The public limb-fitting service issues artificial legs to people amputated above the knee, many of whom fall on stairs and slopes with the simple knees they have now.
We invite tenders for an electronically controlled knee, complete with shin and spring foot, for the right leg.

1. We need 1,500 a year. This is a premium product: safety and walking comfort come before price.
2. It carries wearers of up to 150 kg and passes the structural tests of ISO 10328 for that mass.
3. It resists bending with at least 130 N m anywhere from straight to 70 degrees, and suits its resistance to each part of the step.
4. It bends at least 120 degrees for kneeling, and doesn't push the shin forward when the wearer sits.
5. One charge lasts 120 hours of normal use. There are no bare charging contacts.
6. It warns the wearer of a fault or a low battery, and stays safe to stand on if the supply fails.
7. A seated wearer can turn the shin aside with one hand, to put on shoes. It locks again by itself in the walking position, and only there.
8. It screws into the M36 x 1.5 internal thread of our sockets.
9. With hand tools, clinics set the tilt at the socket and at the foot by at least 6 degrees each way, and shorten the leg by at least 50 mm. Their cutting jigs take 34 mm tube.
10. The foot is size 27 and goes into an ordinary size 43 shoe.
11. Above the ankle, nothing stands out more than 55 mm to either side of the leg's middle, so that trousers fit.
12. It withstands rain, splashes and mud, but not swimming.
13. The complete leg with its shoe weighs no more than 2.85 kg.
14. Our workshops can replace the battery and the knee's working parts without scrapping the shin.

# The design

## What a 150 kg wearer does to the knee

The weight is 150 x 9.81 = 1,470 N. For push-off I let it pass 80 mm ahead of the knee and 130 mm ahead of the ankle at the floor. That straightens the knee with 118 N m. I also allow 50 N m of twist on a planted foot.

Need 3 sets the brake, and need 5 decides whether the knee may have a drive at all.

## Brake, don't drive

| Choice | Option | Result |
|---|---|---|
| Knee torque | Motor drive | 10 W for two hours a day is 100 Wh in five days, or 0.5 kg of cells at 200 Wh/kg. Rejected |
| | Rotary oil vane | 150 N m at 230 bar needs a vane of about 20 x 16 mm at 20 mm radius. Its straight edges and corners are hard to seal. Rejected |
| | **Oil cylinder** | Round seals; current only for valves and electronics |
| Crank | 40 mm | Stroke grows from 32 to 50 mm, so the lower pivot drops about 30 mm and leaves under 10 mm for the leads. Rejected |
| | **26.5 mm** | Fits the calf; higher force |
| Shin | Milled aluminium shell | 1.7 times the mass at equal walls. Rejected |
| | **Moulded shell with metal side plates** | Lighter; metal carries the brake's force |

## A cylinder that fades when the wearer sits

The rod pin lies 26 mm behind the knee axis and 5 above it; the lower pivot lies 8 behind and 165 below. At 70 degrees the lever is 14.5 mm, so 130 N m takes 9.0 kN. A 24 mm bore needs 199 bar for that. A 20 mm bore would need 286 bar, above the 280 bar of the check valves.

The relief valve opens at 230 bar: 23 MPa x 452 mm2 = 10.4 kN. This gives 264 N m when straight, 151 at 70 degrees and 46 at 90. The crank passes dead centre at 98 degrees, so the return spring has almost no lever when the wearer sits. I accept the fade for that.

The entering rod displaces 2.5 cm3 of oil. A sprung reservoir piston takes it up and helps the shin forward.

## Two small valves

One valve governs bending, the other straightening. Opposed ports balance the pressure on each core, so the motor mainly turns against its O-ring. At an assumed 0.3 N/mm of seal, that is 0.3 x 15.7 x 2.5 = 12 mN m. The gearmotor gives 0.7 x 64 x 0.7 = 31 mN m, and its gearing should hold the valve without current.

## Closing 10.4 kN in metal

The cylinder pushes the knee axis and lower pivot apart. Two 7075 side plates, glued into the shin, carry 5.2 kN each, at about 135 MPa where the web strays from the line of pull. The plastic shell is left with the wearer's weight, and with the bending and twist of each step.

The hollow 12 mm axle turns in two needle bearings. I estimate 6.6 kN on the worse one, against about 13 kN static. At 6.5 mm from the head's face this bends the axle with 43 N m, or about 320 MPa.

Push-off pulls the piston against its end buffer with 118 / 0.0253 = 4.7 kN.

## Turning and tilting

A tapered tooth locks the rotation adapter in a single notch. At 16 mm radius, 50 N m puts 3.1 kN on 3.3 x 2.6 mm, or 360 MPa, so both parts are hardened. The button moves 4 mm against 3 to 6 N.

Four-sided pyramids held by four M8 set screws give 7 degrees toward any one screw, and less between two. At the foot, 176 N m over a 30 mm lever loads one screw with 6 kN. In steel, the couplings without the rotor would weigh about 0.79 kg. Titanium saves 43% of that, or 0.34 kg, so these five are titanium, hard-coated on flanks and where rotor and lock pin rub. The rotor stays hardened steel for its lock notch.

## Pieces, materials and processes

At 1,500 a year, moulds pay for the shaped plastic parts. Most metal parts are cut from bar, plate and block.

| Pieces | Material | Process and what it asks |
|---|---|---|
| Socket adapter, adapter barrel, knee pyramid, pylon receiver, foot adapter | Titanium Ti-6Al-4V | Turned, milled, hard-coated where they rub; rounded pyramid roots |
| Adapter rotor | Stainless 420 | Turned, milled, hardened; rounded pyramid root |
| Rotor ring | Phosphor bronze | Turned, nickel plated |
| Knee head, side plates, stop block, cylinder block, rod eye, motor plate, force sensor, tube clamp, button collar | 7075-T6 | Milled; inside corners take a cutter |
| Rod guide, piston, reservoir piston | 7075-T6 | Turned |
| Axle; rod | 100Cr6; 42CrMo4 | Turned, ground; axle hardened, rod chromed |
| Rod pin, pivot pin, lock pin, valve sleeves and cores | Stainless 420 | Turned, flats and slots milled, hardened, ground; cores lapped |
| Bearing inserts, stop sleeves, couplers; magnet cup | Stainless 303; brass | Turned |
| Frame | PPS-GF40 | Moulded over two cores; room widens upward |
| Knee cover, foot shell, stops, buffer | TPU | Moulded; cover and shell stripped off cores |
| Housing and lid; caps and charging receiver | PC-ABS V0; PC-ABS | Moulded with draft |
| Button, damper cover | PA6-GF30 | Moulded |
| Lead seal, bung; heel wedge | EPDM; natural rubber | Pressed |
| Pylon tube | 7075-T6 | Drawn tube, sawn |
| Main, angle and pylon boards | FR4 | Soldered, varnished |
| Reservoir spring; button spring | Spring steel; stainless 304 | Coiled |

Bearings, bushes, seals, valve cartridges, gearmotors, cell, coil, gauges, screws and the carbon foot springs are bought.

## Current, sensors and leads

A 1,600 mAh cell at a mean of 12 mA lasts 133 hours. It charges through a coil behind the calf. Even closing both valves fully takes only about 2 x 3.7 V x 0.3 A x 0.083 s = 0.2 J; a capacitor keeps 0.8 J to set them safe when the supply fails.

A magnet in the axle gives the knee angle; gauges on the cylinder's foot and in the pylon give the loads. Six leads leave the electronics downward through a rubber seal. Those to the cylinder loop under the lower pivot, where it moves least.

## Putting it together and taking it apart

Side plates and tube clamp are glued into the frame, the plates on mandrels that line up the bearings. The filled cylinder and the electronics are joined on the bench and lowered in from above. Stop block, pivot pin, head, axle and rod pin follow, then cover and axis caps. The clinic cuts the tube, plugs it in and clamps it.

Service runs backwards: caps peel off their silicone, pins push out, and the works lift out once the glued angle lead and the soldered coil lead are freed.

## Check against the brief

| Need | Verdict |
|---|---|
| 1. 1,500 a year, premium | Processes suit the volume; not costed |
| 2. 150 kg, ISO 10328 | To be tested, above all the plastic frame and its glued joints |
| 3. 130 N m to 70 degrees | Met: 151 N m at the worst angle. Control in walking to be tested |
| 4. 120 degrees, no push | Bending met: 135 degrees. Push to be tested: 75 N x 4.4 mm = 0.3 N m remains at 90 |
| 5. 120 hours, no contacts | Missed with an aged cell: 133 hours calculated when new, to be tested, but 0.8 x 1,600 / 12 = 107 when worn to 80%. A cell of 2,000 mAh would then last 0.8 x 2,000 / 12 = 133 hours, but is about 12 mm longer. The cylinder swings too close for a bigger housing, so the main board must be laid out anew, with a place for the vibrator and for the bend of the cell's lead. No bare contacts: met |
| 6. Warning, safe state | Vibrator, beeper and reserve fitted; to be tested |
| 7. One-handed turning | Locking met: one notch. Pressing and turning with one hand to be tested |
| 8. M36 x 1.5 | Met: the socket adapter ends in 8 mm of external M36 x 1.5 thread |
| 9. Tilt, shortening, 34 mm tube | Met for one tilt at a time: 7 degrees; two together give less. 129 mm of free tube |
| 10. Size 27 foot, size 43 shoe | Met: the foot shell is 272 mm long, a size 43 last 43 x 6.67 = 287 mm |
| 11. 55 mm to either side | Met: 47 mm at the button, under 52 with the knee's pyramid fully tilted |
| 12. Rain and mud | To be tested |
| 13. 2.85 kg | Missed: about 2.93 kg estimated, with the couplings in titanium; in steel it would be 3.27 kg. With 0.01 kg more for the longer cell, the last 0.09 kg must come off foot shell and cylinder block, not the untested frame. How thin the shell may be for wear, and the block for 230 bar, has yet to be worked out |
| 14. Repair | Met, though most of the knee comes apart to reach the cell |

Other trade-offs and open points:
- The reservoir spring is 39 mm long when free, and pushes the rod out with 30 to 75 N. At 42 mm it would help the shin more, with 52 to 97 N, but its top load would be 470 N instead of 365, and its fatigue margin over endless full strokes by estimate 1.06 instead of about 1.3. If it breaks, the knee may sag before it brakes, so it must be life-tested.
- With both upper tilts fully back, the cylinder just touches the socket adapter at 135 degrees. This is still open: thicker flexion stops must end the bend a few degrees sooner, but not below 120.
- A gauge on only one of the force sensor's two posts would misread an uneven load, which could free the knee. So each post has one, at the price of a short lead between them. Wired in parallel, they give the mean of both posts; at 2 kohm each, they draw no more than a single gauge of 1 kohm.

The model that follows has neither the longer cell, nor the last saving of weight, nor the thicker stops yet. I hold back its release until it has all three.

design.py (build123d, millimetres) builds the pieces and their assembly, and ends with product, the parts list, where each made piece names the folder of its shop programs. Its other words: bodies: what moves as one, the first standing still; joins: how the copies of a body hold; joints: a tree, each at 0 in the pose drawn; after: joints that move first; holds_by: the pair that keeps a setting, or hand, or load; stops: copies that meet at the end of a range; loops: pins that close a linkage; springs: their two ends; order: each copy with the way it comes from, and how far; show: about six seconds of the product at work; stands: false if it is held, hung or bolted down; mounted: what a wall, door or bench holds; part_of: the larger machine; in_place: wound, tied or threaded where it sits; carries: the load of its use; yearly: how many are made in a year; spec: the ratings, loads, sizes and flows of such a product; drives: what moves each axis; harnesses: wires and cables with their ends, holds and runs, cut to length. Part 1 of 3:

FILE: design.py
"""Microprocessor-controlled hydraulic knee with rotation adapter, sensor pylon and spring foot: a right leg, toes toward -x."""
import math
from collections import namedtuple
from functools import cache

from build123d import *


# A turned piece: outside and bore are (diameter, z) with z rising, and a third number is the radius of the arc that ends there
# (positive where it bulges outward); grooves and recesses are (root diameter, from z, to z).
Turned = namedtuple("Turned", "outside bore grooves recesses", defaults=((), (), ()))

# ---- Axes. The knee's pieces are measured from the knee axis: x rearward, z up.
KNEE_Z = 548
FLEXION = 135
ROD_PIN = (26, 5)
PIVOT = (8, -165)
FRAME_END = -265
ANKLE_Z = 110  # centre of the foot pyramid's dome
TOE_OUT = 6
ALIGNMENT = 7
ADAPTER_RISE = 27.5
DAMPER_LENGTH = math.dist(ROD_PIN, PIVOT)
DAMPER_LEAN = math.degrees(math.atan2(ROD_PIN[0] - PIVOT[0], ROD_PIN[1] - PIVOT[1]))
STROKE = DAMPER_LENGTH - math.hypot(*PIVOT) + math.hypot(*ROD_PIN)
DRAFT = 1
BOND, PRESS, EXPANDED = 0.1, 0.04, 0.02  # on the diameter: glue gap, a bush's oversize, an expander's bite

# ---- Frame and knee cover. Rows: z, front, back, half width, x of the widest line, fullness in front, fullness behind.
SHIN = [(-268, -21.3, 30, 21.3, 0, 2.1, 2.1), (-237, -23.3, 31, 22.5, 1, 2.1, 2.1), (-215, -25.6, 36, 24.7, 3, 2.15, 2.35),
        (-190, -28.8, 43.5, 27.6, 5, 2.15, 3), (-165, -32, 50.5, 30, 7, 2.25, 3.4), (-135, -36, 55.5, 32, 8, 2.35, 3.8),
        (-110, -39.6, 56.5, 32.9, 8, 2.45, 3.9), (-80, -44.3, 57, 33.4, 8, 2.7, 3.9), (-42, -49, 57.5, 34.5, 8, 3, 3.9),
        (-10, -51, 58, 36, 8, 3.25, 3.9), (22, -51, 58.5, 36.3, 8, 3.25, 3.9)]
SHIN_ROOM = [(-228, -21, 29, 20.3, 2, 2.1, 2.2), (-215, -22.6, 32.8, 21.6, 3, 2.15, 2.35), (-190, -26, 40.1, 24.4, 5, 2.15, 3),
             (-165, -29.2, 47.1, 26.7, 7, 2.25, 3.4), (-135, -33.2, 52.1, 28.7, 8, 2.35, 3.8), (-110, -36.8, 53.1, 29.5, 8, 2.45, 3.9),
             (-80, -41.4, 53.6, 29.9, 8, 2.7, 3.9), (-42, -45.5, 54.1, 30.3, 8, 3, 3.9), (-10, -46.8, 54.6, 30.65, 8, 3.3, 3.9),
             (26, -47.4, 55.3, 31.25, 8, 3.4, 3.9)]
FRAME_WALL = 3.4
SHIELD_STEP, SHIELD_VIEW, SHIELD_BACK = 1, 62, ((-272, 9), (-140, 39), (-10, 39))  # the back: z, x
SHIELD_EDGE = [(-16, -18), (-4, -21), (8.5, -32), (21.5, -61), (35, -102), (41, -128), (41, -142), (36.5, -177), (28, -222), (22, -272)]
SEAM_VIEW = 40  # the cover's seam is laid out on an upright plane that is turned so far from the side toward the front
SEAM = [(-42, -43), (-37.5, -43), (-29, -38), (-23, -23), (-19.5, -3), (-15.5, 6.5), (-10.5, 3.5), (4, -17), (22, -48), (38, -76), (50, -98)]
BACK_EDGE = [(10, -17), (6.8, -33), (9, -49), (23, -73), (37, -92), (50, -108), (64, -121)]
COVER_TOP, COVER_WALL, COVER_FRONT_R, COVER_SIDE_R = 18, 1.5, 17, 6
CHEEK_R = 14.5
FRAME_FRONT_TOP, FRAME_BEVEL = 6, ((0, -1.1), (7, 2.6))  # the bevel: height, growth
HEAD_WINDOW_X, HEAD_WINDOW_HALF, HEAD_WINDOW_R = -23.5, 25, 8
CHEEK_Y = 35
CAP_R, CAP_LOBE_R, CAP_LOBE, CAP_LOBE_ANGLE = 11, 11.5, 5.5, 235
CAP_HEIGHT, CAP_WALL, CAP_HUMP_D, CAP_HUMP, CAP_RINGS = 2.4, 1, 16, 0.9, ((10.4, 7.4), (4.4, 0))
CAP_PEGS, CAP_PEG_D, CAP_PEG_L = ((11.3, 5.2), (11.3, -5.2)), 1.5, 1.8  # they centre cap and angle board on the axis
CAP_GATE_X = CAP_LOBE + CAP_LOBE_R - 0.3  # a flat keeps the gate's vestige off the knee cover
PIVOT_CAP_Y = 29.2
RECEIVER_AT, RECEIVER_LEAN, RECEIVER_SEAT = (44, -180), 14, 40
FRAME_SLIT_TOP = -201

# ---- Foot shell and shoe. Rows: x, bottom, top, half width, z of the widest line, fullness below, fullness above, y of the middle.
INSOLE = [(-230, 30), (-176, 16), (-90, 16), (10, 26), (100, 26)]
SHELL = [(-203, 23, 32, 9, 28, 2.5, 2.2, -9), (-196, 15, 35, 21, 27, 3, 2.4, -6), (-178, 9, 39, 33, 25, 4, 2.5, -3),
         (-135, 6, 50, 43, 24, 4, 2.2, -1), (-100, 6, 69, 41, 26, 4, 1.9, 1), (-65, 9, 92, 36, 32, 4, 2.1, 1),
         (-42, 11, 113, 35, 38, 4, 2.4, 1), (-15, 13, 154, 35.5, 44, 4, 2.8, 0), (15, 14, 166, 35.5, 46, 4, 2.8, 0),
         (45, 15, 150, 32, 46, 4, 2.5, 0), (62, 19, 112, 21, 46, 3, 2.2, 0), (69, 32, 70, 7, 48, 2.2, 2.2, 0)]  # size 27
SHELL_WALL, SHELL_RIM = 2.8, [(-230, 82), (-46, 82, 12), (-24, 115.5, 6), (100, 102.5)]  # low over the instep, where the keel goes in
TOE_CLEFTS, TOE_ROOT_X, TOE_CLEFT_W, TOE_CLEFT_DEPTH = (-13, 1, 13, 23), -165, 2.5, 1.2
UPPER = [(-219, 24, 39, 10, 31, 2.5, 2.2, -7), (-211, 14, 42, 25, 29, 3, 2.4, -6), (-190, 4, 45, 38, 26, 4, 2.5, -4),
         (-160, 0, 50, 47, 24, 4, 2.4, -2), (-135, 0, 57, 50, 24, 4, 2.2, -1), (-100, 0, 76, 48, 26, 4, 1.9, 1),
         (-65, 0, 99, 42, 32, 4, 2.1, 1), (-44, 0, 119, 40, 38, 4, 2.4, 1), (-15, 0, 163, 40, 44, 4, 2.8, 0),
         (15, 0, 174, 40.5, 44, 4, 2.8, 0), (50, 0, 164, 39, 42, 4, 2.6, 0), (72, 5, 130, 27, 40, 3, 2.4, 0), (83, 20, 80, 9, 38, 2.2, 2.2, 0)]
UPPER_WALL = 3
COLLAR = [(-31, 128), (-29, 118), (-18, 110), (-4, 97), (18, 85), (33, 93), (48, 103), (66, 104), (92, 96)]
SOLE_PLAN = [(89, 0), (79, -28), (55, -44), (12, -44), (-25, -43), (-60, -44), (-90, -49), (-125, -54), (-160, -52), (-193, -44),
             (-214, -30), (-223, -7), (-213, 19), (-190, 37), (-160, 48), (-125, 53), (-85, 50), (-40, 45), (10, 44), (55, 43), (79, 28)]
SOLE_FLANK = ((-1, 4), (6, 0), (13, 0), (20, 1.2), (27, 0.2), (34, 1.2), (41, 3))  # z, inset
SOLE_TREAD = [(-226, 22), (-195, 11), (-160, 4), (-120, 0)]
SOLE_RIM = [(92, 38), (58, 36), (22, 32), (-16, 36), (-52, 32), (-108, 24), (-158, 23), (-195, 27), (-226, 33)]
LACE_ROWS, LACE_W, LACE_HALF, LACE_T = (-124, -108, -92, -76, -60, -45), 5, 22, 2.5
TOE_BUMPER_X, TOE_BUMPER_HALF = -210, 15
HEEL_TAB = [(74, 76), (84.4, 76), (86, 117, 3.5), (78, 117, 3.5), (77, 101)]
HEEL_TAB_EYE, HEEL_TAB_W = [(78.5, 84), (83.4, 84), (84.7, 115.8, 2.3), (79.2, 115.8, 2.3), (78.2, 101)], 13
SOCK = ((8, 36, 24, 98), (7, 35, 24, 114), (2, 25, 22.5, 124))  # x of the middle, half length, half width, z
SOCK_MOUTH = 38

# ---- Four-sided prosthetic pyramid and its receiver, from the centre of the dome
DOME_R, DOME_BASE_Z, DOME_BASE_D = 25, 15, 40
PYRAMID_TIP_Z, PYRAMID_TIP_HALF, PYRAMID_FLANK, PYRAMID_D, PYRAMID_ROOT_R = 35, 9.3, 14, 22, 1
GRIP_Z, GRIP_D, GRIP_L, GRIP_PITCH = 29, 8, 14, 1.25
GRIP_HALF = PYRAMID_TIP_HALF - (PYRAMID_TIP_Z - GRIP_Z) * math.tan(math.radians(PYRAMID_FLANK))
GRIP_ANGLES = (0, 90, 180, 270)


def on_dome(diameter):
    return math.sqrt(DOME_R ** 2 - diameter ** 2 / 4)


PYRAMID_NECK_Z = on_dome(PYRAMID_D)
PYRAMID_NECK_HALF = PYRAMID_TIP_HALF - (PYRAMID_TIP_Z - PYRAMID_NECK_Z) * math.tan(math.radians(PYRAMID_FLANK))
DOME = [(PYRAMID_D + 1, on_dome(PYRAMID_D + 1), DOME_R), (PYRAMID_D, on_dome(PYRAMID_D + 1)), (PYRAMID_D, PYRAMID_TIP_Z - 1), (PYRAMID_D - 2, PYRAMID_TIP_Z)]
RIM_Z = on_dome(34.6)
THROAT = [(26, on_dome(26), DOME_R), (26, 25), (30, 32)]  # clears the tilted post, and leaves each set screw a diameter of thread
SEAT = [(34.6, RIM_Z), *THROAT]

# ---- Socket adapter and rotation adapter
SOCKET_ADAPTER = Turned([(33, on_dome(31)), (40, 20), (44, 22.5, 2.8), (44, 29), (38.4, 32, 3.2), (32, 36.5), (32, 39.5), (40, 44.5), (40, 46.5), (36, 46.5), (36, 56.5), (34, 57.5)],
                        [(31, on_dome(31)), *THROAT, (30, 33.5), (25, 36), (25, 57), (26, 57.5)], [(33.8, 46.5, 49.5)])
SOCKET_BODY_D, SOCKET_BOSS_W, SOCKET_BOSS_BLEND, SOCKET_BOSS_Z = 38.6, 13, 4.5, 32
SOCKET_THREAD = (36, 1.5, 49.5, 57.5)  # diameter, pitch, from z, to z: M36 x 1.5 of a lamination anchor
ROTOR_FLOOR, ROTOR_FLANGE_D, ROTOR_FLANGE_T, ROTOR_NECK_D, BARREL_TOP = 37, 36.96, 3.5, 33.8, 44.5
BARREL_THREAD = (40, 1, ROTOR_FLOOR + 1.5, BARREL_TOP)
BARREL = Turned([(36.6, RIM_Z), (46, 33, 26.2), (46, 39), (43.5, BARREL_TOP, 12.8)],
                [*SEAT, (30, ROTOR_FLOOR), (40, ROTOR_FLOOR), (40, BARREL_TOP)], (), [(40.4, ROTOR_FLOOR, BARREL_THREAD[2])])
ROTOR_Z = ROTOR_FLOOR - ADAPTER_RISE
ROTOR_RECESS_D, ROTOR_RECESS, ROTOR_HOLLOW = 29, 2.7, (22, 17)
ROTOR = Turned([(ROTOR_FLANGE_D - 1, ROTOR_Z), (ROTOR_FLANGE_D, ROTOR_Z + 0.5), (ROTOR_FLANGE_D, ROTOR_Z + ROTOR_FLANGE_T),
                (ROTOR_NECK_D, ROTOR_Z + ROTOR_FLANGE_T), (ROTOR_NECK_D, on_dome(ROTOR_NECK_D)), *DOME],
               [(ROTOR_RECESS_D, ROTOR_Z), (ROTOR_RECESS_D, ROTOR_Z + ROTOR_RECESS), (ROTOR_HOLLOW[0], ROTOR_Z + ROTOR_RECESS), ROTOR_HOLLOW])
RING_T, RING_BORE, RING_ROOM, RING_SLOT_W, RING_SLOT_DEPTH = 7.4, 37, ROTOR_FLANGE_T + 0.04, 3, 1
ROTOR_RING = Turned([(38.8, 0), (40, 0.6), (40, RING_T - 0.6), (38.8, RING_T)],
                    [(RING_BORE + 0.3, 0), (RING_BORE, 0.3), (RING_BORE, RING_ROOM), (ROTOR_NECK_D + 0.2, RING_ROOM), (ROTOR_NECK_D + 0.2, RING_T)])
LOCK_Z, LOCK_D, LOCK_TRAVEL, LOCK_TIP_R, LOCK_RELIEF, LOCK_FLAT = 37.5, 5, 4, 14.6, 6.4, -0.55
LOCK_TOOTH, LOCK_TOOTH_W, LOCK_TOOTH_TOP, LOCK_TAPER = 3.3, 5, 2.1, 4
LOCK_WINDOW, LOCK_SLIDE, LOCK_SLIDE_L = (9, 5, 1.1), (8.97, 4.97, 1.1), 6.4  # width, height, corner radius
LOCK_PIN = Turned([(10.4, 0), (10.4, LOCK_SLIDE_L), (4.95, LOCK_SLIDE_L), (4.95, 29.6), (4.15, 30)])
COLLAR_Y, COLLAR_SIZE, COLLAR_L, COLLAR_ROOM, COLLAR_FLOOR = 21.5, (16.6, 13, 4), 8.5, (14.8, 10.6, 2.9), 1  # the room clears the vestige of the button's gate
BUTTON_STOP_Y = COLLAR_Y + COLLAR_FLOOR
BUTTON_Y, BUTTON_SIZE, BUTTON_TIP, BUTTON_SPRING_SEAT = BUTTON_STOP_Y + LOCK_TRAVEL, (13.6, 10, 20.5), (10.5, 8), 11
BUTTON_SPRING = {"wire": 0.6, "outer": 6.8, "active_coils": 6, "free_length": 19, "fitted_length": LOCK_TRAVEL + BUTTON_SPRING_SEAT}

# ---- Knee head, axle and stops
HEAD_HALF, LUG_UNDER, EYE_SLOT_X, EYE_SLOT_W, EYE_SLOT_R = 22, -4, 16.2, 15.2, 3.2
HEAD = [(-20, DOME_BASE_Z, 1), (-20, -15, 12), (13.2, -15, 6), (13.2, LUG_UNDER, 3.2), (39.5, LUG_UNDER, 2), (38, DOME_BASE_Z, 8)]
SPIGOT_D, SPIGOT_FLOOR, SPIGOT_HOLLOW = 24, -10, (17, 13)
KNEE_PYRAMID = Turned([(SPIGOT_D - 1, SPIGOT_FLOOR + 0.5), (SPIGOT_D - 0.05, SPIGOT_FLOOR + 1), (SPIGOT_D - 0.05, DOME_BASE_Z),
                       (DOME_BASE_D - 1, DOME_BASE_Z), (DOME_BASE_D - 1, on_dome(DOME_BASE_D - 1)), *DOME],
                      [(SPIGOT_HOLLOW[0], SPIGOT_FLOOR + 0.5), SPIGOT_HOLLOW])
AXLE_D, AXLE_HALF, AXLE_BORE, AXLE_FLAT_X, AXLE_FLAT_W, AXLE_SCREW_D = 12, 33.3, 8, -5.5, 5, 5
AXLE = Turned([(11.4, -AXLE_HALF), (11.98, 0.4 - AXLE_HALF), (11.98, AXLE_HALF - 0.4), (11.4, AXLE_HALF)], [(AXLE_BORE, -AXLE_HALF), (AXLE_BORE, AXLE_HALF)])
MAGNET, MAGNET_FACE = (6, 2.5), AXLE_HALF - 1
MAGNET_CUP = Turned([(7.1, 0), (7.9, 0.4), (7.9, 7)], [(MAGNET[0] + BOND, 7 - MAGNET[1]), (MAGNET[0] + BOND, 7)])
NEEDLE_BEARING, THRUST_WASHER = (12, 16, 10), (12.2, 20, 1)  # bore, outside, length
AXIS_INSERT_Y, AXIS_INSERT_D, AXIS_FLANGE_D, AXIS_FLANGE_T = HEAD_HALF + THRUST_WASHER[2] + 0.05, 20, 21.4, 1.5
AXIS_INSERT_L = CHEEK_Y - AXIS_INSERT_Y
AXIS_INSERT = Turned([(AXIS_FLANGE_D - 0.6, 0), (AXIS_FLANGE_D, 0.3), (AXIS_FLANGE_D, AXIS_FLANGE_T), (AXIS_INSERT_D + PRESS, AXIS_FLANGE_T),
                      (AXIS_INSERT_D + PRESS, AXIS_INSERT_L - 0.4), (AXIS_INSERT_D - 0.8, AXIS_INSERT_L)],
                     [(12.5, 0), (12.5, 1), (16 - PRESS, 1), (16 - PRESS, AXIS_INSERT_L - 0.4), (16.6, AXIS_INSERT_L)])
STOP_UNDER, STOP_Y, STOP_W, STOP_SCREW_X, STOP_SCREW_SEAT, STOP_TAPPED = -17, 14.6, 14, 32.8, -10, 7
STOP_PAD = [(16.5, LUG_UNDER), (17, STOP_UNDER, 1), (37.5, STOP_UNDER, 2.5), (38.5, LUG_UNDER)]
STOP_CORE_X, STOP_CORE = 23.5, Turned([(4.4, STOP_UNDER + 4.5), (4.8, LUG_UNDER)])
STOP_SLEEVE = Turned([(4.4, 0), (4.4, 5.2), (6.5, 5.2), (6.5, LUG_UNDER - STOP_SCREW_SEAT)], [(3.2, 0), (3.2, LUG_UNDER - STOP_SCREW_SEAT)])
STOP_SEAT = Pos(-46, 0, 0) * Rot(0, -DRAFT, 0)  # a flat inside the frame's front
STOP_EAR = 4
FLEXED_PAD = Rot(0, FLEXION, 0) * Pos(0, 0, STOP_UNDER)
STOP_FACE = [tuple((STOP_SEAT.inverse() * FLEXED_PAD * Pos(x, 0, 0)).position)[::2] for x in (16, 38)]
STOP_REBATE = [tuple((STOP_SEAT.inverse() * FLEXED_PAD * Pos(x, 0, -STOP_EAR)).position)[::2] for x in (5, 50)]
STOP_BLOCK = [(0, -20), (0, 5.5), (STOP_FACE[0][0], 5.5), *STOP_FACE, (STOP_FACE[1][0] - 4, -20)]
STOP_BLOCK_HALF, STOP_SEAT_HALF, STOP_BLOCK_BEVEL = 22.9, 12.5, 7.8
STOP_BLOCK_SCREWS, STOP_BLOCK_HEAD, STOP_BLOCK_TAPPED = ((-9, -4), (9, -4), (0, -10)), 2.6, 9
ROD_PIN_D, ROD_PIN_HALF, ROD_PIN_SCREW = 8, 18.8, (5, 10)
EYE_PIN = Turned([(7.2, -ROD_PIN_HALF), (7.97, 0.5 - ROD_PIN_HALF), (7.97, ROD_PIN_HALF - 0.5), (7.2, ROD_PIN_HALF)])
EYE_PIN_TAPPED = 8.5
SEAM_GAP, LEAD_HOLE_D, ANGLE_LEAD_R, KEY_HOLE_D = 0.5, 3.5, 13.5, 6.5
ANGLE_LEAD_AT = tuple(Vector(ANGLE_LEAD_R, 0).rotate(Axis.Z, CAP_LOBE_ANGLE))[:2]

# ---- Side plates: they carry the damper's 10.4 kN from its pivot to the knee axis, as the laminate of a carbon frame would
SIDE_PLATE = [(21.2, 14.3, 14.3), (-12, 14.3, 20), (-37.5, 6, 3), (-37.5, -9, 3), (-13, -42, 30), (-4.5, -90, 60), (-4.5, -177.5, 12.4), (22.2, -177.5, 12.4), (3.3, -30, 30)]
SIDE_LAND = [(30.2, 27), (28.6, -122), (21, -230)]  # y, z: the flats in the frame that they are bonded to
SIDE_BEVEL = [(-14, 30), (-40, 23)]  # x, y
SIDE_BOSS_Y, SIDE_BOSS = 20.1, [(-12, -185), (5.5, -108, 3), (28, -185)]
SIDE_LUG = [*[tuple((FLEXED_PAD * Pos(x, 0, -STOP_EAR)).position)[::2] for x in (42, 10.5)], (-24, 20)]
LEAD_GROOVE_W, LEAD_GROOVE_DEPTH, LEAD_GROOVE_L = 3, 3, 28
LEAD_GROOVE = Rot(0, 0, CAP_LOBE_ANGLE) * Pos(ANGLE_LEAD_R + LEAD_GROOVE_L / 2, 0)

# ---- Damper, from its lower pivot, z along the rod
BORE_D, BORE_FLOOR, ROD_D = 24, 55, 10
BLOCK_HALF, BLOCK_FRONT, BLOCK_BACK, BLOCK_BOTTOM, BLOCK_TOP, BLOCK_EDGE_R = 18, -16, 28, 19, 116, 6
VALVE_X, VALVE_Y, VALVE_D, VALVE_FACE, VALVE_TOP, STEP_X = 20, 10, 9, 33, 62, 13.5
# the back slopes away from the socket adapter, which it clears at full flexion with 7 degrees of alignment and 3 more
BLOCK = [(BLOCK_FRONT, BLOCK_TOP), (BLOCK_FRONT, BLOCK_BOTTOM), (BLOCK_BACK, BLOCK_BOTTOM), (BLOCK_BACK, 86, 60), (23.8, 101.5, 20), (16, BLOCK_TOP)]
RIB_STEPS = [(6.5, [(BLOCK_BACK + 1, 72), (25.8, 90, 60), (13, BLOCK_TOP + 2)]), (12, [(BLOCK_BACK + 1, 64), (24, 88, 60), (9.5, BLOCK_TOP + 2)])]  # y, edge
RIB_GROOVE, RIB_PITCH, RIB_COUNT, RIB_GROOVE_W, RIB_DEPTH = [(24.5, 68), (20.5, 87, 60), (5, BLOCK_TOP + 3)], 4.6, 4, 2.5, 2.5
RESERVOIR_D, RESERVOIR_TOP = 22, 46
RELIEF_BAR = 230  # 10.4 kN on the piston: 150 N m at 70 degrees of flexion
GALLERY_D, LOW_GALLERY_Z, HIGH_GALLERY_Z, FLEXION_PORT_Y = 3.3, 45, 57, -9
# where the low gallery breaks into the valve bores: the sleeves' upper O-rings pass clear of its edges
UNDERCUT_D, UNDERCUT_W, UNDERCUT_RAMP = 9.8, 4.4, 1.1
UNDERCUT = Turned([(VALVE_D, -UNDERCUT_W / 2 - UNDERCUT_RAMP), (UNDERCUT_D, -UNDERCUT_W / 2), (UNDERCUT_D, UNDERCUT_W / 2), (VALVE_D, UNDERCUT_W / 2 + UNDERCUT_RAMP)])
RISER_X, RISER_D, RISER_FLOOR, RISER_PLUG_Z, RISER_PLUG_L = 18.5, 6, 55, 95.7, 6.5
RISER_SPOT_W, RISER_SPOT_Z = 7, 104
ROD_SIDE_PORT, ROD_SIDE_D, ROD_SIDE_L = Pos(BORE_D / 2, 0, 99.2) * Rot(0, 150, 0), 2.5, 11
CARTRIDGE, CARTRIDGE_THROAT = (5.5, 7.3), 4  # each cartridge is set against the step of its throat
RELIEF_AT, SUCTION_AT = (-6.8, 0), ((0, -6.8), (6.8, 0), (0, 6.8))
PLUG_D, PLUG_L, PLUG_TAPPED, SENSOR_TAPPED, PLATE_TAPPED, COVER_TAPPED = 4, 3, 5.3, 8, 7, 6
GALLERIES = [((VALVE_X, -BLOCK_HALF, LOW_GALLERY_Z), (0, 1, 0), BLOCK_HALF + VALVE_Y), ((VALVE_X, BLOCK_HALF, HIGH_GALLERY_Z), (0, -1, 0), BLOCK_HALF),
             ((BLOCK_BACK, FLEXION_PORT_Y, HIGH_GALLERY_Z), (-1, 0, 0), BLOCK_BACK - 4), ((BLOCK_BACK, 0, LOW_GALLERY_Z), (-1, 0, 0), BLOCK_BACK - 10.5)]  # mouth, way, depth
GUIDE_Z = 102
BACKUP_RING, BACKUP_Z, GUIDE_SEAL_W = (21.6, BORE_D, 1), 2.8, 1.9  # on the O-ring's dry side, where it shuts the gap to the bore
SCARF_ANGLE, SCARF_GAP = 30, 0.1
ROD_SEAL, ROD_BUSH, WIPER, BUFFER = (9.8, 16.1, 4), (10, 12, 6), (9.8, 16.1, 3), (11, 21, 3)
BUFFER_WASHER, ROD_SEAL_ROOM = (10.5, 20, 2), 4.5  # an ISO 7089 M10 washer backs the buffer and shuts the rod seal's groove
ROD_BUSH_Z = BUFFER_WASHER[2] + ROD_SEAL_ROOM
GUIDE = Turned([(23.2, 0), (23.95, 0.5), (23.95, 8), (24.8, 8), (26, 8.6), (26, 14), (30, 14), (30, 16.4), (28.8, 17)],
               [(BUFFER_WASHER[1] + BOND, 0), (BUFFER_WASHER[1] + BOND, BUFFER_WASHER[2]), (16.6, BUFFER_WASHER[2]), (16, BUFFER_WASHER[2] + 0.5), (16, ROD_BUSH_Z),
                (12, ROD_BUSH_Z), (12, ROD_BUSH_Z + ROD_BUSH[2]), (10.5, ROD_BUSH_Z + ROD_BUSH[2]), (10.5, 14), (16, 14), (16, 16.6), (16.6, 17)],
               [(BACKUP_RING[0], BACKUP_Z - GUIDE_SEAL_W, BACKUP_Z + BACKUP_RING[2]), (24.6, 12.5, 14)])
GUIDE_THREAD, GUIDE_KEY_Y, GUIDE_KEY = (26, 1, 8, 12.5), 11.5, (3, 2)
PISTON_L = 10
PISTON_Z = GUIDE_Z - BUFFER[2] - PISTON_L
PISTON_RING, PISTON_RING_Z = (20.4, BORE_D + 0.5, 3), 3
PISTON = Turned([(22.9, 0), (23.9, 0.8), (23.9, PISTON_L - 0.8), (22.9, PISTON_L)], [(8, 0), (8, PISTON_L)], [(PISTON_RING[0], PISTON_RING_Z, PISTON_RING_Z + 3.1)])
ROD_L, ROD_END = 53.5, 10
ROD = Turned([(6.8, -ROD_END), (8, 0.6 - ROD_END), (8, 0), (9.7, 0), (9.94, 0.6), (9.94, ROD_L - 0.6), (9.7, ROD_L), (8, ROD_L), (8, ROD_L + ROD_END - 0.6), (6.8, ROD_L + ROD_END)],
             (), [(6.6, -1.5, 0), (6.6, ROD_L, ROD_L + 1.5)])
ROD_THREAD = (8, 1)
EYE_R, EYE_W, EYE_L, EYE_BUSH, EYE_TAPPED = 8, 14, DAMPER_LENGTH - PISTON_Z - PISTON_L - ROD_L, (8, 10, 15), 11
EYE_CHAMFER = 0.8
EYE = [(-EYE_R, EYE_R, EYE_R - 0.1), (-EYE_R, -6, 10), (-6.5, -EYE_L), (6.5, -EYE_L), (EYE_R, -6, 10), (EYE_R, EYE_R, EYE_R - 0.1)]
RESERVOIR_PISTON_Z, RESERVOIR_CUP, SPRING_POCKET_D = 35, 6.5, 18
RESERVOIR_PISTON = Turned([(21, 0), (21.92, 0.6), (21.92, 7.4), (21, 8)], [(SPRING_POCKET_D, 0), (SPRING_POCKET_D, RESERVOIR_CUP)], [(19.6, 4, 6)])
RESERVOIR_TRAVEL = STROKE * (ROD_D / RESERVOIR_D) ** 2
SPRING_FLOOR = 7
# also the extension assist: its 4 to 10 bar push the rod out with 30 to 75 N
RESERVOIR_SPRING = {"wire": 2.8, "outer": 17.5, "active_coils": 6, "free_length": 39, "fitted_length": RESERVOIR_PISTON_Z + RESERVOIR_CUP - SPRING_FLOOR}
SLEEVE_L, CORE_D, CORE_L = VALVE_TOP - VALVE_FACE - 0.3, 5, 26
SLEEVE_FLANGE_D, SLEEVE_FLANGE_T, SLEEVE_FLATS, SLEEVE_POCKET, SLEEVE_POCKET_DEPTH = 13, 1.5, 9.85, (10, 13.4, 2.2), 1.47  # the motor plate clamps the flange
SLEEVE_SPIGOT_D, SLEEVE_SPIGOT_L, SLEEVE_LEAD_IN, PLATE_RECESS_D, PLATE_RECESS = 7.99, 1, 0.2, 8, 1.1  # the spigots centre each gearmotor on its valve
SLEEVE = Turned([(SLEEVE_SPIGOT_D - 2 * SLEEVE_LEAD_IN, -SLEEVE_SPIGOT_L), (SLEEVE_SPIGOT_D, SLEEVE_LEAD_IN - SLEEVE_SPIGOT_L), (SLEEVE_SPIGOT_D, 0), (SLEEVE_FLANGE_D, 0),
                 (SLEEVE_FLANGE_D, SLEEVE_FLANGE_T), (8.96, SLEEVE_FLANGE_T), (8.96, 20.4), (7.6, 21.4), (7.6, SLEEVE_L - 0.4), (6.8, SLEEVE_L)],
                [(5.6, -SLEEVE_SPIGOT_L), (CORE_D, 0.6 - SLEEVE_SPIGOT_L), (CORE_D, 27)], [(7.5, 5.6, 7), (7.5, 17, 18.4), (7.5, 10, 14)])
SLEEVE_PORTS = ((2.5, LOW_GALLERY_Z - VALVE_FACE), (2, HIGH_GALLERY_Z - VALVE_FACE))  # diameter, z
CORE = Turned([(2.4, -5), (3, -4.7), (3, -PLATE_RECESS), (4.5, -PLATE_RECESS), (4.994, 0.3 - PLATE_RECESS), (4.994, CORE_L - 0.3), (4.5, CORE_L)],
              (), [(3.3, 3, 4.4), (3, 10, 21.5)])  # lapped to its sleeve
CORE_HEAD_Z, FLUTE_W, FLUTE_Y, TANG_W, TANG_L = 21.5, 2, 2, 1.58, 3
METER_W, METER_FLOOR = 0.4, [(2.7, 1.8, 1.9), (-2.7, 1.8), (-2.7, -1.8, 1.9), (2.7, -1.8)]
VALVE_SHUT = 100
COUPLER_Z, COUPLER_L, COUPLER_SLOT, COUPLER_SLOT_W = 23.6, 7, 3.2, 1.6
COUPLER = Turned([(5.4, 0), (6, 0.3), (6, COUPLER_L - 0.3), (5.4, COUPLER_L)], [(2.05, 0), (2.05, COUPLER_L)])
COUPLER_SCREW_Z, COUPLER_SCREW = 1.9, (2, 2)
MOTOR_D, MOTOR_L, MOTOR_NOSE, MOTOR_SHAFT, MOTOR_FLAT = 10, 30, (8, 0.75, 4), (2, 8.6), 0.8
PLATE_HALF, PLATE_ROOF, PLATE_SCREW_X, COVER_SCREW_Y = 22, 2, (17.2, 23.6), 19.3
PLATE = [(STEP_X + 0.5, -PLATE_HALF, 4), (BLOCK_BACK - 1, -PLATE_HALF, 4), (BLOCK_BACK - 1, PLATE_HALF, 4), (STEP_X + 0.5, PLATE_HALF, 4)]
STEM_HOLE_D, PLATE_HEAD_SLOT = 3.3, (7, 4)
MOTOR_COVER_L, MOTOR_COVER_R, MOTOR_COVER_WALL, MOTOR_COVER_EAR, MOTOR_LEAD_D = 33, 7, 1, 1.5, 7.6
SENSOR_FLANGE_Z, SENSOR_HUB, SENSOR_UNDER, SENSOR_HALF, SENSOR_PILOT = 14, 7, -10, 19, 2
SENSOR_FLANGE = [(-13.5, -SENSOR_HALF, 3), (12.8, -SENSOR_HALF, 3), (12.8, SENSOR_HALF, 3), (-13.5, SENSOR_HALF, 3)]
SENSOR_SCREWS = [(x, y) for x in (-10, 10) for y in (-13, 13)]
SENSOR_HUB_R, SPRING_CUP_D, SPRING_CUP_Z, SPRING_CUP_BLEND, VENT_X, VENT_D = 5, 21, SPRING_FLOOR - 2, 5.2, 8, 1.5
GAUGE_AT, GAUGE = (SENSOR_HUB, -14.3, 4), (1.2, 8, 6.5)
PIVOT_PIN_D, PIVOT_PIN_HALF, PIVOT_FLAT, PIVOT_FLAT_W, PIVOT_SCREW = 10, 27, -4.5, 5, (4, 5)
PIVOT_BUSH, PIVOT_INSERT_D, PIVOT_INSERT_Y = (PIVOT_PIN_D, 12, 8), 15, SENSOR_HALF + 0.1
PIVOT_PIN = Turned([(9.2, -PIVOT_PIN_HALF), (9.98, 0.5 - PIVOT_PIN_HALF), (9.98, PIVOT_PIN_HALF - 0.5), (9.2, PIVOT_PIN_HALF)])
PIVOT_INSERT_L, PIVOT_FLANGE_T = PIVOT_CAP_Y - PIVOT_INSERT_Y, SIDE_BOSS_Y - PIVOT_INSERT_Y
PIVOT_INSERT = Turned([(17.4, 0), (18, 0.3), (18, PIVOT_FLANGE_T), (PIVOT_INSERT_D + PRESS, PIVOT_FLANGE_T),
                       (PIVOT_INSERT_D + PRESS, PIVOT_INSERT_L - 0.4), (PIVOT_INSERT_D - 0.8, PIVOT_INSERT_L)],
                      [(12, 0), (12, PIVOT_INSERT_L - 0.3), (12.6, PIVOT_INSERT_L)])
PIVOT_CAP = Turned([(11.4, -1.8), (11.8, -1.4), (11.8, 0), (14.4, 0), (14.3, 1.1), (13, 1.6)], [(9.4, -1.8), (9.2, 0)])

# ---- Electronics: the housing's x runs up the inside of the shin's front
HOUSING_AT, HOUSING_LEAN = (-17.6, -198), 8.3
HOUSING = [(0, -16, 3), (110, -18.9, 40), (166, -18.9, 3), (166, 18.9, 3), (110, 18.9, 40), (0, 16, 3)]
HOUSING_H, HOUSING_WALL, HOUSING_FEET_X, HOUSING_FOOT = 10.4, 1.2, (22, 70, 140), (26, 1.4, 9)  # a foot: length, width, y
INSIDE_R, ROOT_R = 0.6, 0.4  # between the walls of housing, lid and receiver; at the roots of feet and bosses
HOUSING_R = INSIDE_R + HOUSING_WALL
HOUSING_PRONG, HOUSING_PRONG_Y = [(3, 0), (-20, 0), (-20, 1.3), (-14, 2.2), (-8, 10.2), (-6.5, 10.2), (-6, 9.2), (3, 9.2)], 14.7  # two prongs go down between tube clamp and frame
HOUSING_SCREW_X, HOUSING_SCREW_HEAD, HOUSING_SEAT, HOUSING_INSERT_Z = 169.5, -5.8, -2.8, 4.5
HOUSING_PAD = ((130, -7.2, 6), (164.5, HOUSING_SEAT, 5.3), (180, HOUSING_SEAT, 5))  # in the frame, under the screw: x, top, half width
BOARD_X, BOARD_HALF, BOARD_Z, BOARD_T, BOARD_SCREW_X, BOARD_HOLE_D = (2.5, 97), 14, 3.6, 1, (7, 47, 92.5), 2.4
LID_CUP_D, PILOT_D, BOARD_CORNER_R = 7.2, 1.8, 2
HOOD = ((0, 0.3, 42, 15.7), (9.8, 0.5, 31.8, 15.4))  # over the plugs: z on the lid, from x, to x, half width
SEAL_MOUTH, SEAL_FLANGE, SEAL_X, SEAL_HOLE_Z = [(-12.8, 0), (12.8, 0), (12.4, 7.4, 1), (-12.4, 7.4, 1)], (26.6, 9.4, 1), (-1, 1.9, 3), 3.7
SEAL_HOLES = {"J4": (-10.2, 1.3), "J3": (-6.2, 2.3), "J7": (-2, 1.4), "J6": (2, 1.9), "J5": (5.8, 1.5), "J2": (9.8, 2.3)}  # y, diameter
SOCKETS = {"J1": (93.4, -8.5), "J2": (22, 8), "J3": (22, -8), "J4": (30.5, -8.6), "J5": (30.5, 0), "J6": (13.5, 0), "J7": (22, 0), "J8": (93.5, 8)}
CELL_X, CELL, CELL_PAD = 113.5, (50, 34, 8.5), (40, 25, 1)
VIBRATOR_AT, VIBRATOR, BEEPER_AT, SOUND_HOLE_D, SOUND_VENT = (106, 9), (10, 3), (73, -8), 3, (7, 0.3)
ANGLE_BOARD_T, ANGLE_BOARD_INSET = 0.8, CAP_WALL + 0.3
RECEIVER_R, RECEIVER_H, RECEIVER_WALL, COIL_LEAD_X = 19, 4.6, 1.3, 10
RECEIVER_RIM_R, RECEIVER_RIM_H = 16.8, 1  # the rim centres the charger
COIL, HOLDING_MAGNET = (14, 30, 1.4), (12, 3)

# ---- Tube clamp and pylon: 34 mm prosthetic tube
TUBE_D, TUBE_BORE, TUBE_DEPTH = 34, 30, 50
CLAMP_FLANGE, CLAMP_LIP, CLAMP_R, CLAMP_LUG_R, CLAMP_LUG_X, CLAMP_TOP, CLAMP_SLIT = 1.5, 1.6, 19.3, 17, 10.7, FRAME_END + TUBE_DEPTH + 2, 1.6
CLAMP_SCREW_X, CLAMP_SCREW_Z, CLAMP_HEAD_Y, CLAMP_HEAD_D, CLAMP_TIP_HOLE_D = 21.8, (-253, -237), 4.5, 9, 5.5
TUBE_Z = 44
TUBE_L = KNEE_Z + FRAME_END + TUBE_DEPTH - ANKLE_Z - TUBE_Z
TUBE = Turned([(TUBE_D - 0.6, 0), (TUBE_D, 0.3), (TUBE_D, TUBE_L - 0.8), (TUBE_D - 1.2, TUBE_L)], [(TUBE_BORE, 0), (TUBE_BORE, TUBE_L)])
BUNG = Turned([(28.6, -6), (30.4, -4.5), (30.4, 0), (32, 0), (30, 1)], [(25, -6), (24.4, -2), (1.9, -2), (1.9, 1)])  # from the clamp's top
TICKS = ((15, 5, 32, 0.05), (25, 25, 6, 0.12))  # first z, pitch, count, depth
TICK_R = 3  # shallow and round-bottomed, as the tube bends at every step
PYLON_BORE, PYLON_BOARD_Z, PYLON_BOARD_D, PYLON_PADS = 25, 76, 27, (-7.5, 0)
PYLON_RECEIVER = Turned([(39, RIM_Z), (43, 20.5), (43, 32), (35, 37), (35, TUBE_Z - 4), (32, TUBE_Z - 4), (32, TUBE_Z), (TUBE_BORE - BOND, TUBE_Z), (TUBE_BORE - BOND, 77.6), (29.2, 78)],
                        [*SEAT, (30, 36.5), (PYLON_BORE, 39), (PYLON_BORE, PYLON_BOARD_Z), (PYLON_BOARD_D + 0.4, PYLON_BOARD_Z), (PYLON_BOARD_D + 0.4, 78)])
PYLON_SEAL, PYLON_GAUGE_Z = (32, 35.4, 4.5), 39.5

# ---- Foot
KEEL_T, KEEL_TOE_T, KEEL_TOP, KEEL_SLOPE, KEEL_R = 7, 4, 98, 48, 30
BASE_T, BASE_R, SPRING_W, SPRING_END_R = 5, 24, 46, 18
TOE_X, TOE_BOLT_X, ANKLE_BOLT_X, ANKLE_TAPPED = -174, (-150, -128), (-9.5, 9.5), 15
ANKLE_WASHER, TOE_WASHER = (8.4, 16, 1.6), (5.3, 10, 1)
HEEL_X, HEEL_LIP, KEEL_BEND_X = 57, 6, -31
TOE_POCKET_X, SHELL_RIBS = -159, ((-100, 28), (-5, 36), (32, 38))  # ribs beside the base spring: x, top
BASE_SPRING = [(HEEL_X, INSOLE[3][1] + SHELL_WALL), *[(x, z + SHELL_WALL) for x, z in (INSOLE[3], INSOLE[2])], (TOE_X, INSOLE[2][1] + SHELL_WALL)]  # underside
TOE_Z = BASE_SPRING[-1][1] + BASE_T
KEEL = [(38, KEEL_TOP - KEEL_T), (KEEL_BEND_X, KEEL_TOP - KEEL_T), (KEEL_BEND_X - (KEEL_TOP - KEEL_T - TOE_Z) / math.tan(math.radians(KEEL_SLOPE)), TOE_Z), (TOE_X, TOE_Z)]
FOOT_ADAPTER = Turned([(34, KEEL_TOP - ANKLE_Z), (35, KEEL_TOP - ANKLE_Z + 0.5), (35, 11), (DOME_BASE_D, 13.5), (DOME_BASE_D, DOME_BASE_Z), *DOME])
FOOT_HOLLOW_Y, FOOT_HOLLOW_D, FOOT_HOLLOW_DEPTH = 10, 10, 24  # two holes between the bolts lighten the adapter
WEDGE = ((29, 34, 42, BASE_SPRING[0][1] + BASE_T), (27.5, 19, 36, KEEL_TOP - KEEL_T))  # x of the middle, length, width, z

# ---- Screws: pitch, cap head diameter, key size
METRIC = {2: (0.4, 3.8, 1.5), 3: (0.5, 5.5, 2.5), 4: (0.7, 7, 3), 5: (0.8, 8.5, 4), 8: (1.25, 13, 6)}
BUTTON_HEAD = {4: 7.6, 8: 14}


# ---- Sketch and loft helpers
def egg(station, low, high, half, widest, full_low, full_high, middle=0, upright=True):
    """A closed section from low to high, across z (upright) or x. Fullness 2 is an ellipse, 4 nearly square."""
    points = []
    for k in range(28):
        c, s = math.cos(k * math.tau / 28), math.sin(k * math.tau / 28)
        reach, full = (high - widest, full_high) if c > 0 else (widest - low, full_low)
        r = (abs(c) ** full + abs(s) ** full) ** (-1 / full)
        along, across = widest + reach * r * c, middle + half * r * s
        points.append(Vector(along, across, station) if upright else Vector(station, across, along))
    first = 1 if upright else 14
    return Wire([Edge.make_spline(points[first:] + points[:first], periodic=True, parameters=list(range(29)))])


def evenly(rows, count):
    """Rows at even steps, on curves through the given ones that never overshoot them."""
    steps = [math.hypot(b[0] - a[0], max(abs(v - u) for u, v in zip(a[1:4], b[1:4]))) for a, b in zip(rows, rows[1:])]
    rates = [[(v - u) / h for u, v in zip(a, b)] for a, b, h in zip(rows, rows[1:], steps)]
    slopes = [rates[0], *([2 * p * q / (p + q) if p * q > 0 else 0 for p, q in zip(a, b)] for a, b in zip(rates, rates[1:])), rates[-1]]
    out = []
    for i in range(count):
        s, k = i * sum(steps) / (count - 1), 0
        while k < len(steps) - 1 and s > steps[k]:
            s, k = s - steps[k], k + 1
        t, h = s / steps[k], steps[k]
        out.append([(1 + 2 * t) * (1 - t) ** 2 * a + t * (1 - t) ** 2 * h * p + t * t * (3 - 2 * t) * b + t * t * (t - 1) * h * q
                    for a, b, p, q in zip(rows[k], rows[k + 1], slopes[k], slopes[k + 1])])
    return out


def grown(row, by):
    return (row[0], row[1] - by, row[2] + by, row[3] + by, *row[4:])


@cache
def shin_body(grow=0):
    return Solid.make_loft([egg(*grown(row, grow)) for row in evenly(SHIN, 14)])


@cache
def shin_room(grow=0):
    return Solid.make_loft([egg(*grown(row, grow)) for row in evenly(SHIN_ROOM, 12)])


@cache
def knee_body(inset=0):
    """The top of the shin, rounded over in front and at the sides."""
    rows = [grown(row, -inset) for row in SHIN if -115 < row[0] < 0]
    _, front, back, half, *form = grown(SHIN[-1], -inset)
    front_r, side_r = COVER_FRONT_R - inset, COVER_SIDE_R - inset
    for angle in map(math.radians, range(0, 85, 12)):
        z = COVER_TOP - COVER_FRONT_R + front_r * math.sin(angle) / math.sin(math.radians(84))
        rows.append((z, front + front_r * (1 - math.cos(angle)), back, half - side_r * (1 - math.cos(angle)) ** 2.5, *form))
    return Solid.make_loft([egg(*row) for row in evenly(rows, 36)])


@cache
def foot_body(rows, inset=0):
    """A smooth solid along x, or the room inside a wall of that thickness."""
    rows, inner = evenly(rows, 30), []
    for k, row in enumerate(rows):
        a, b = rows[max(k - 1, 0)], rows[min(k + 1, len(rows) - 1)]
        low, high, half = (inset * math.hypot(1, (b[i] - a[i]) / (b[0] - a[0])) for i in (1, 2, 3))
        if rows[0][0] + inset - 1e-6 <= row[0] <= rows[-1][0] - inset + 1e-6:
            inner.append((row[0], row[1] + low, row[2] - high, row[3] - half, *row[4:]))
    return Solid.make_loft([egg(*row, upright=False) for row in inner])


def outline(corners):
    """A face through corners (x, y) or (x, y, radius)."""
    with BuildSketch(mode=Mode.PRIVATE) as sketch:
        Polygon(*[corner[:2] for corner in corners], align=None)
        for x, y, radius in (corner for corner in corners if len(corner) == 3):
            fillet(sketch.vertices().sort_by_distance((x, y, 0))[0], radius)
    return sketch.sketch


def lobed(radius, lobe_radius, distance, angle=0):
    """Two circles and their tangents; the second lies at that distance and angle."""
    lean = math.acos((radius - lobe_radius) / distance)
    c, s = math.cos(lean), math.sin(lean)
    a, b = (radius * c, radius * s), (distance + lobe_radius * c, lobe_radius * s)
    with BuildSketch(mode=Mode.PRIVATE) as sketch:
        with BuildLine():
            ThreePointArc(a, (-radius, 0), (a[0], -a[1]))
            Line((a[0], -a[1]), (b[0], -b[1]))
            ThreePointArc((b[0], -b[1]), (distance + lobe_radius, 0), b)
            Line(b, a)
        make_face()
    return sketch.sketch.rotate(Axis.Z, angle)


def across(face, half=60):
    """A side view (x, z), drawn out to both sides."""
    return Solid.extrude(Plane.XZ.offset(-half) * face.face(), (0, -2 * half, 0))

def side_view(inset, top, front_top):
    """The shin from the side: round the cheek, hollow behind the knee, then out to the calf."""
    radius = CHEEK_R + COVER_WALL + BOND - inset
    edge = [(x - inset, z) for x, z in BACK_EDGE]
    crown = top - radius
    start = (radius * math.cos(math.radians(20)), crown - radius * math.sin(math.radians(20)))
    with BuildSketch(mode=Mode.PRIVATE) as sketch:
        with BuildLine():
            cheek = RadiusArc((0, top), start, radius)
            Spline(start, *edge, tangents=(cheek % 1, (1, -0.8)))
            Polyline(edge[-1], (edge[-1][0], FRAME_END + CLAMP_FLANGE), (-60, FRAME_END + CLAMP_FLANGE), (-60, front_top),
                     (-36, front_top + 1), (-12, max(top, front_top)), (0, top))
        make_face()
    return sketch.sketch


def both_flanks(view, curve, corners):
    """What lies inside an outline that is seen from so many degrees toward the front, on either side of the shin."""
    c, s = math.cos(math.radians(view)), math.sin(math.radians(view))
    with BuildPart(mode=Mode.PRIVATE) as zone:
        with BuildSketch(Plane((0, 0, 0), (c, -s, 0), (-s, -c, 0))):
            with BuildLine():
                Spline(*curve)
                Polyline(curve[-1], *corners, curve[0])
            make_face()
        extrude(amount=90, both=True)
        split(bisect_by=Plane.XZ)
        mirror(about=Plane.XZ)
    return zone.part


def cover_zone(gap=0):
    """All that lies above the cover's seam."""
    return Pos(0, 0, gap) * both_flanks(SEAM_VIEW, SEAM, [(90, SEAM[-1][1]), (90, 40), (-70, 40), (-70, SEAM[0][1])])


def over_insole(rise=0):
    return across(outline([*[(x, z + rise) for x, z in INSOLE], (INSOLE[-1][0], 200), (INSOLE[0][0], 200)]), 70)


ON_FLOOR = (Align.CENTER, Align.CENTER, Align.MIN)
HANGING = (Align.CENTER, Align.CENTER, Align.MAX)
RECEIVER_PLACE = Pos(RECEIVER_AT[0], 0, RECEIVER_AT[1]) * Rot(0, 90 + RECEIVER_LEAN, 0)
HOUSING_PLACE = Pos(HOUSING_AT[0], 0, HOUSING_AT[1]) * Rot(0, 90 - HOUSING_LEAN, 0) * Rot(0, 0, 180)
FRONT_SCREWS = [*[(STOP_SEAT * Pos(-STOP_BLOCK_HEAD, y, z) * Rot(0, -90, 0), 4) for y, z in STOP_BLOCK_SCREWS],
                (HOUSING_PLACE * Pos(HOUSING_SCREW_X, 0, HOUSING_SCREW_HEAD) * Rot(180, 0, 0), 3)]  # under the knee cover
SIDES = (Rot(90, 0, 0), Rot(-90, 0, 0))  # z outward: toward -y, toward +y
CAP_PLACES = [side * Pos(0, 0, CHEEK_Y) * Rot(0, 0, way * CAP_LOBE_ANGLE) for side, way in zip(SIDES, (1, -1))]
PEG_HOLES = [place * Pos(*peg) for place in CAP_PLACES for peg in CAP_PEGS]
GRIPS = [Rot(0, 0, angle) * Pos(GRIP_HALF, 0, GRIP_Z) * Rot(0, 90 + PYRAMID_FLANK, 0) for angle in GRIP_ANGLES]


def half_section(points):
    """The face between the axis and a turned contour."""
    spots = [(0, points[0][1]), *[(p[0] / 2, *p[1:]) for p in points], (0, points[-1][1]), (0, points[0][1])]
    with BuildSketch(mode=Mode.PRIVATE) as sketch:
        with BuildLine():
            for a, b in zip(spots, spots[1:]):
                if len(b) == 3:
                    RadiusArc(a[:2], b[:2], -b[2])
                else:
                    Line(a[:2], b)
        make_face()
    return sketch.sketch


def turned(form):
    with BuildPart(mode=Mode.PRIVATE) as piece:
        with BuildSketch(Plane.XZ):
            add(half_section(form.outside))
            if form.bore:
                add(half_section(form.bore), mode=Mode.SUBTRACT)
            for root, start, end in form.grooves:
                with Locations((root / 2, start)):
                    Rectangle(10, end - start, align=Align.MIN, mode=Mode.SUBTRACT)
            for root, start, end in form.recesses:
                with Locations((0, start)):
                    Rectangle(root / 2, end - start, align=Align.MIN, mode=Mode.SUBTRACT)
        revolve(axis=Axis.Z)
    return piece.part


def tapped(diameter, depth, pitch=None):
    """A blind tapped hole down from z = 0, with the tap drill's run-out under it."""
    pitch = pitch or METRIC[diameter][0]
    return turned(Turned([(diameter - pitch, -depth - 2 * pitch), (diameter - pitch, -depth), (diameter, -depth), (diameter, 0)]))


def pyramid_flank():
    """The waste beside one flank, which is rounded where it meets the dome."""
    return outline([(PYRAMID_D, PYRAMID_NECK_Z), (PYRAMID_D, PYRAMID_TIP_Z), (PYRAMID_TIP_HALF, PYRAMID_TIP_Z), (PYRAMID_NECK_HALF, PYRAMID_NECK_Z, PYRAMID_ROOT_R)])


def pyramid_waste():
    return [Rot(0, 0, angle) * across(pyramid_flank(), PYRAMID_D / 2 + 1) for angle in GRIP_ANGLES]


def grip_holes():
    return [place * Solid.make_cylinder(GRIP_D / 2, 20) for place in GRIPS]


def tapered(faces):
    """A drafted solid through (z, face)."""
    return Solid.make_loft([Pos(0, 0, z) * face.face().outer_wire() for z, face in faces], ruled=True)


def rounded(length, width, radius, x=0, y=0):
    return outline([(x + i * length / 2, y + j * width / 2, radius) for i, j in ((-1, -1), (1, -1), (1, 1), (-1, 1))])


# ---- Frame and covers
@cache
def frame_skin():
    """The frame's outside as one solid: raised shield in front, seat for the cover above, seat for the charging receiver behind."""
    with BuildPart(mode=Mode.PRIVATE) as skin:
        add(shin_body())
        shield = both_flanks(SHIELD_VIEW, SHIELD_EDGE, [(-70, SHIELD_EDGE[-1][1]), (-70, SHIELD_EDGE[0][1])])
        ahead = across(outline([*[(x, max(z, FRAME_END)) for z, x in SHIELD_BACK], (-70, SHIELD_BACK[-1][0]), (-70, FRAME_END)]))
        add(shin_body(SHIELD_STEP) & ahead & shield)
        add(cover_zone() - knee_body(COVER_WALL + BOND), mode=Mode.SUBTRACT)
        add(across(lobed(CAP_R, CAP_LOBE_R, CAP_LOBE, CAP_LOBE_ANGLE), CHEEK_Y))
        add(across(side_view(COVER_WALL + BOND, CHEEK_R, FRAME_FRONT_TOP)), mode=Mode.INTERSECT)
        with Locations(RECEIVER_PLACE):
            add(across(outline([(-RECEIVER_SEAT / 2, 0), (RECEIVER_SEAT / 2, 0), (RECEIVER_SEAT / 2 + 8, 6), (-RECEIVER_SEAT / 2 - 8, 6)])), mode=Mode.SUBTRACT)
        bevel = Solid.make_loft([egg(*grown((FRAME_END + z, *SHIN[0][1:]), by)) for z, by in FRAME_BEVEL], ruled=True)
        add(Pos(0, 0, FRAME_END + 1) * Solid.make_cylinder(50, FRAME_BEVEL[1][0] - 1.5) - bevel, mode=Mode.SUBTRACT)
    return skin.part


def between_lands(gap=0):
    side = [(y - gap, z) for y, z in SIDE_LAND]
    return Solid.extrude(Plane.YZ.offset(-70) * outline([*side, *[(-y, z) for y, z in side[::-1]]]).face(), (140, 0, 0))


@cache
def frame_core():
    """The room inside the frame, which widens all the way up."""
    pad = Solid.make_loft([Wire.make_polygon([(x, -half, -9), (x, half, -9), (x, half, top), (x, -half, top)]) for x, top, half in HOUSING_PAD], ruled=True)
    room = shin_room() & between_lands()
    return room - HOUSING_PLACE * pad - RECEIVER_PLACE * Pos(0, 0, -FRAME_WALL) * Solid.make_cylinder(70, 30) - STOP_SEAT * Rot(0, -90, 0) * Solid.make_cylinder(70, 10)


@cache
def clamp_pocket():
    """The tube clamp's seat in the frame's lower end, with the slit behind it."""
    slope = math.tan(math.radians(0.5))
    with BuildPart(mode=Mode.PRIVATE) as pocket:
        for z in (FRAME_END, SHIN_ROOM[0][0] + 1):
            play = BOND / 2 + (SHIN_ROOM[0][0] - z) * slope
            with BuildSketch(Plane.XY.offset(z)):
                add(lobed(CLAMP_R + play, CLAMP_LUG_R + play, CLAMP_LUG_X))
        loft()
        with BuildSketch(Plane.YZ.offset(CLAMP_SCREW_X)):
            add(outline([(-1.3, FRAME_END), (1.3, FRAME_END), (0.7, FRAME_SLIT_TOP, 0.6), (-0.7, FRAME_SLIT_TOP, 0.6)]))
        extrude(amount=20)
    return pocket.part


@cache
def frame_moulding():
    return frame_skin() - frame_core() - clamp_pocket()


def make_frame():
    with BuildPart() as frame:
        add(frame_moulding())
        with BuildSketch(Plane.XZ):
            Circle(AXIS_INSERT_D / 2 + BOND)
            with Locations(PIVOT):
                Circle(PIVOT_INSERT_D / 2 + BOND)
        extrude(amount=45, both=True, mode=Mode.SUBTRACT)
        with BuildSketch(Plane.XZ):
            with Locations(ANGLE_LEAD_AT):
                Circle(LEAD_HOLE_D / 2)
        extrude(amount=-45, mode=Mode.SUBTRACT)
        with BuildSketch(Plane.YZ):
            Circle(KEY_HOLE_D / 2)
        extrude(amount=-60, mode=Mode.SUBTRACT)
        for way, diameter in ((1, CLAMP_HEAD_D), (-1, CLAMP_TIP_HOLE_D)):
            with BuildSketch(Plane.XZ.offset(way * CLAMP_HEAD_Y)):
                with Locations(*[(CLAMP_SCREW_X, z) for z in CLAMP_SCREW_Z]):
                    Circle(diameter / 2)
            extrude(amount=way * 30, mode=Mode.SUBTRACT)
        with BuildSketch(Plane(RECEIVER_PLACE).offset(1)):
            with Locations((COIL_LEAD_X, 0)):
                Circle(LEAD_HOLE_D / 2)
        extrude(amount=-FRAME_WALL - 3, mode=Mode.SUBTRACT)
        for place, d in FRONT_SCREWS:
            add(place * turned(Turned([(d + 0.5, -5), (d + 0.5, 0.25 - 0.62 * d), (2.24 * d + 4, 2)])), mode=Mode.SUBTRACT)
        with Locations(*PEG_HOLES):
            Cylinder((CAP_PEG_D + BOND) / 2, CAP_PEG_L + 0.5, align=HANGING, mode=Mode.SUBTRACT)
    return frame.part


def side_plate():
    """Both bearing inserts are pressed into it, and the stop block bears on the lug of its arm."""
    with BuildPart(mode=Mode.PRIVATE) as plate:
        with BuildSketch(Plane.XZ.offset(-AXIS_INSERT_Y)):
            add(outline(SIDE_PLATE))
        extrude(amount=AXIS_INSERT_L, dir=(0, 1, 0))
        with BuildSketch(Plane.XZ.offset(-SIDE_BOSS_Y)):
            add([outline(SIDE_BOSS), outline([*SIDE_LUG, (SIDE_LUG[0][0], SIDE_LUG[-1][1])])])
            add(outline(SIDE_PLATE), mode=Mode.INTERSECT)
        extrude(amount=AXIS_INSERT_Y - SIDE_BOSS_Y, dir=(0, 1, 0))
        add(between_lands(BOND / 2), mode=Mode.INTERSECT)
        with BuildSketch():
            (x0, y0), (x1, y1) = SIDE_BEVEL
            Polygon((x1, y1), (2 * x0 - x1, 2 * y0 - y1), (x1, 2 * y0 - y1), align=None)
        extrude(amount=100, both=True, mode=Mode.SUBTRACT)
        with Locations(Plane.XZ.offset(-AXIS_INSERT_Y)):
            CounterBoreHole(AXIS_INSERT_D / 2, AXIS_FLANGE_D / 2 + 0.1, AXIS_FLANGE_T)
            with Locations(PIVOT):
                Hole(PIVOT_INSERT_D / 2)
    return plate.part


def make_inner_side_plate():
    with BuildPart() as plate:
        add(side_plate())
        mirror(about=Plane.XZ, mode=Mode.REPLACE)
    return plate.part


def make_outer_side_plate():
    """The angle lead passes through it, and lies in a groove where the knee head sweeps by."""
    with BuildPart() as plate:
        add(side_plate())
        with BuildSketch(Plane.XZ.offset(-AXIS_INSERT_Y)):
            with Locations(LEAD_GROOVE):
                SlotCenterToCenter(LEAD_GROOVE_L, LEAD_GROOVE_W)
        extrude(amount=LEAD_GROOVE_DEPTH, dir=(0, 1, 0), mode=Mode.SUBTRACT)
        with Locations(Plane.XZ * Pos(*ANGLE_LEAD_AT)):
            Hole(LEAD_HOLE_D / 2)
    return plate.part


@cache
def cover_skin():
    with BuildPart(mode=Mode.PRIVATE) as skin:
        add(knee_body())
        add(across(side_view(0, COVER_TOP + 0.4, COVER_TOP + 3)), mode=Mode.INTERSECT)
    return skin.part
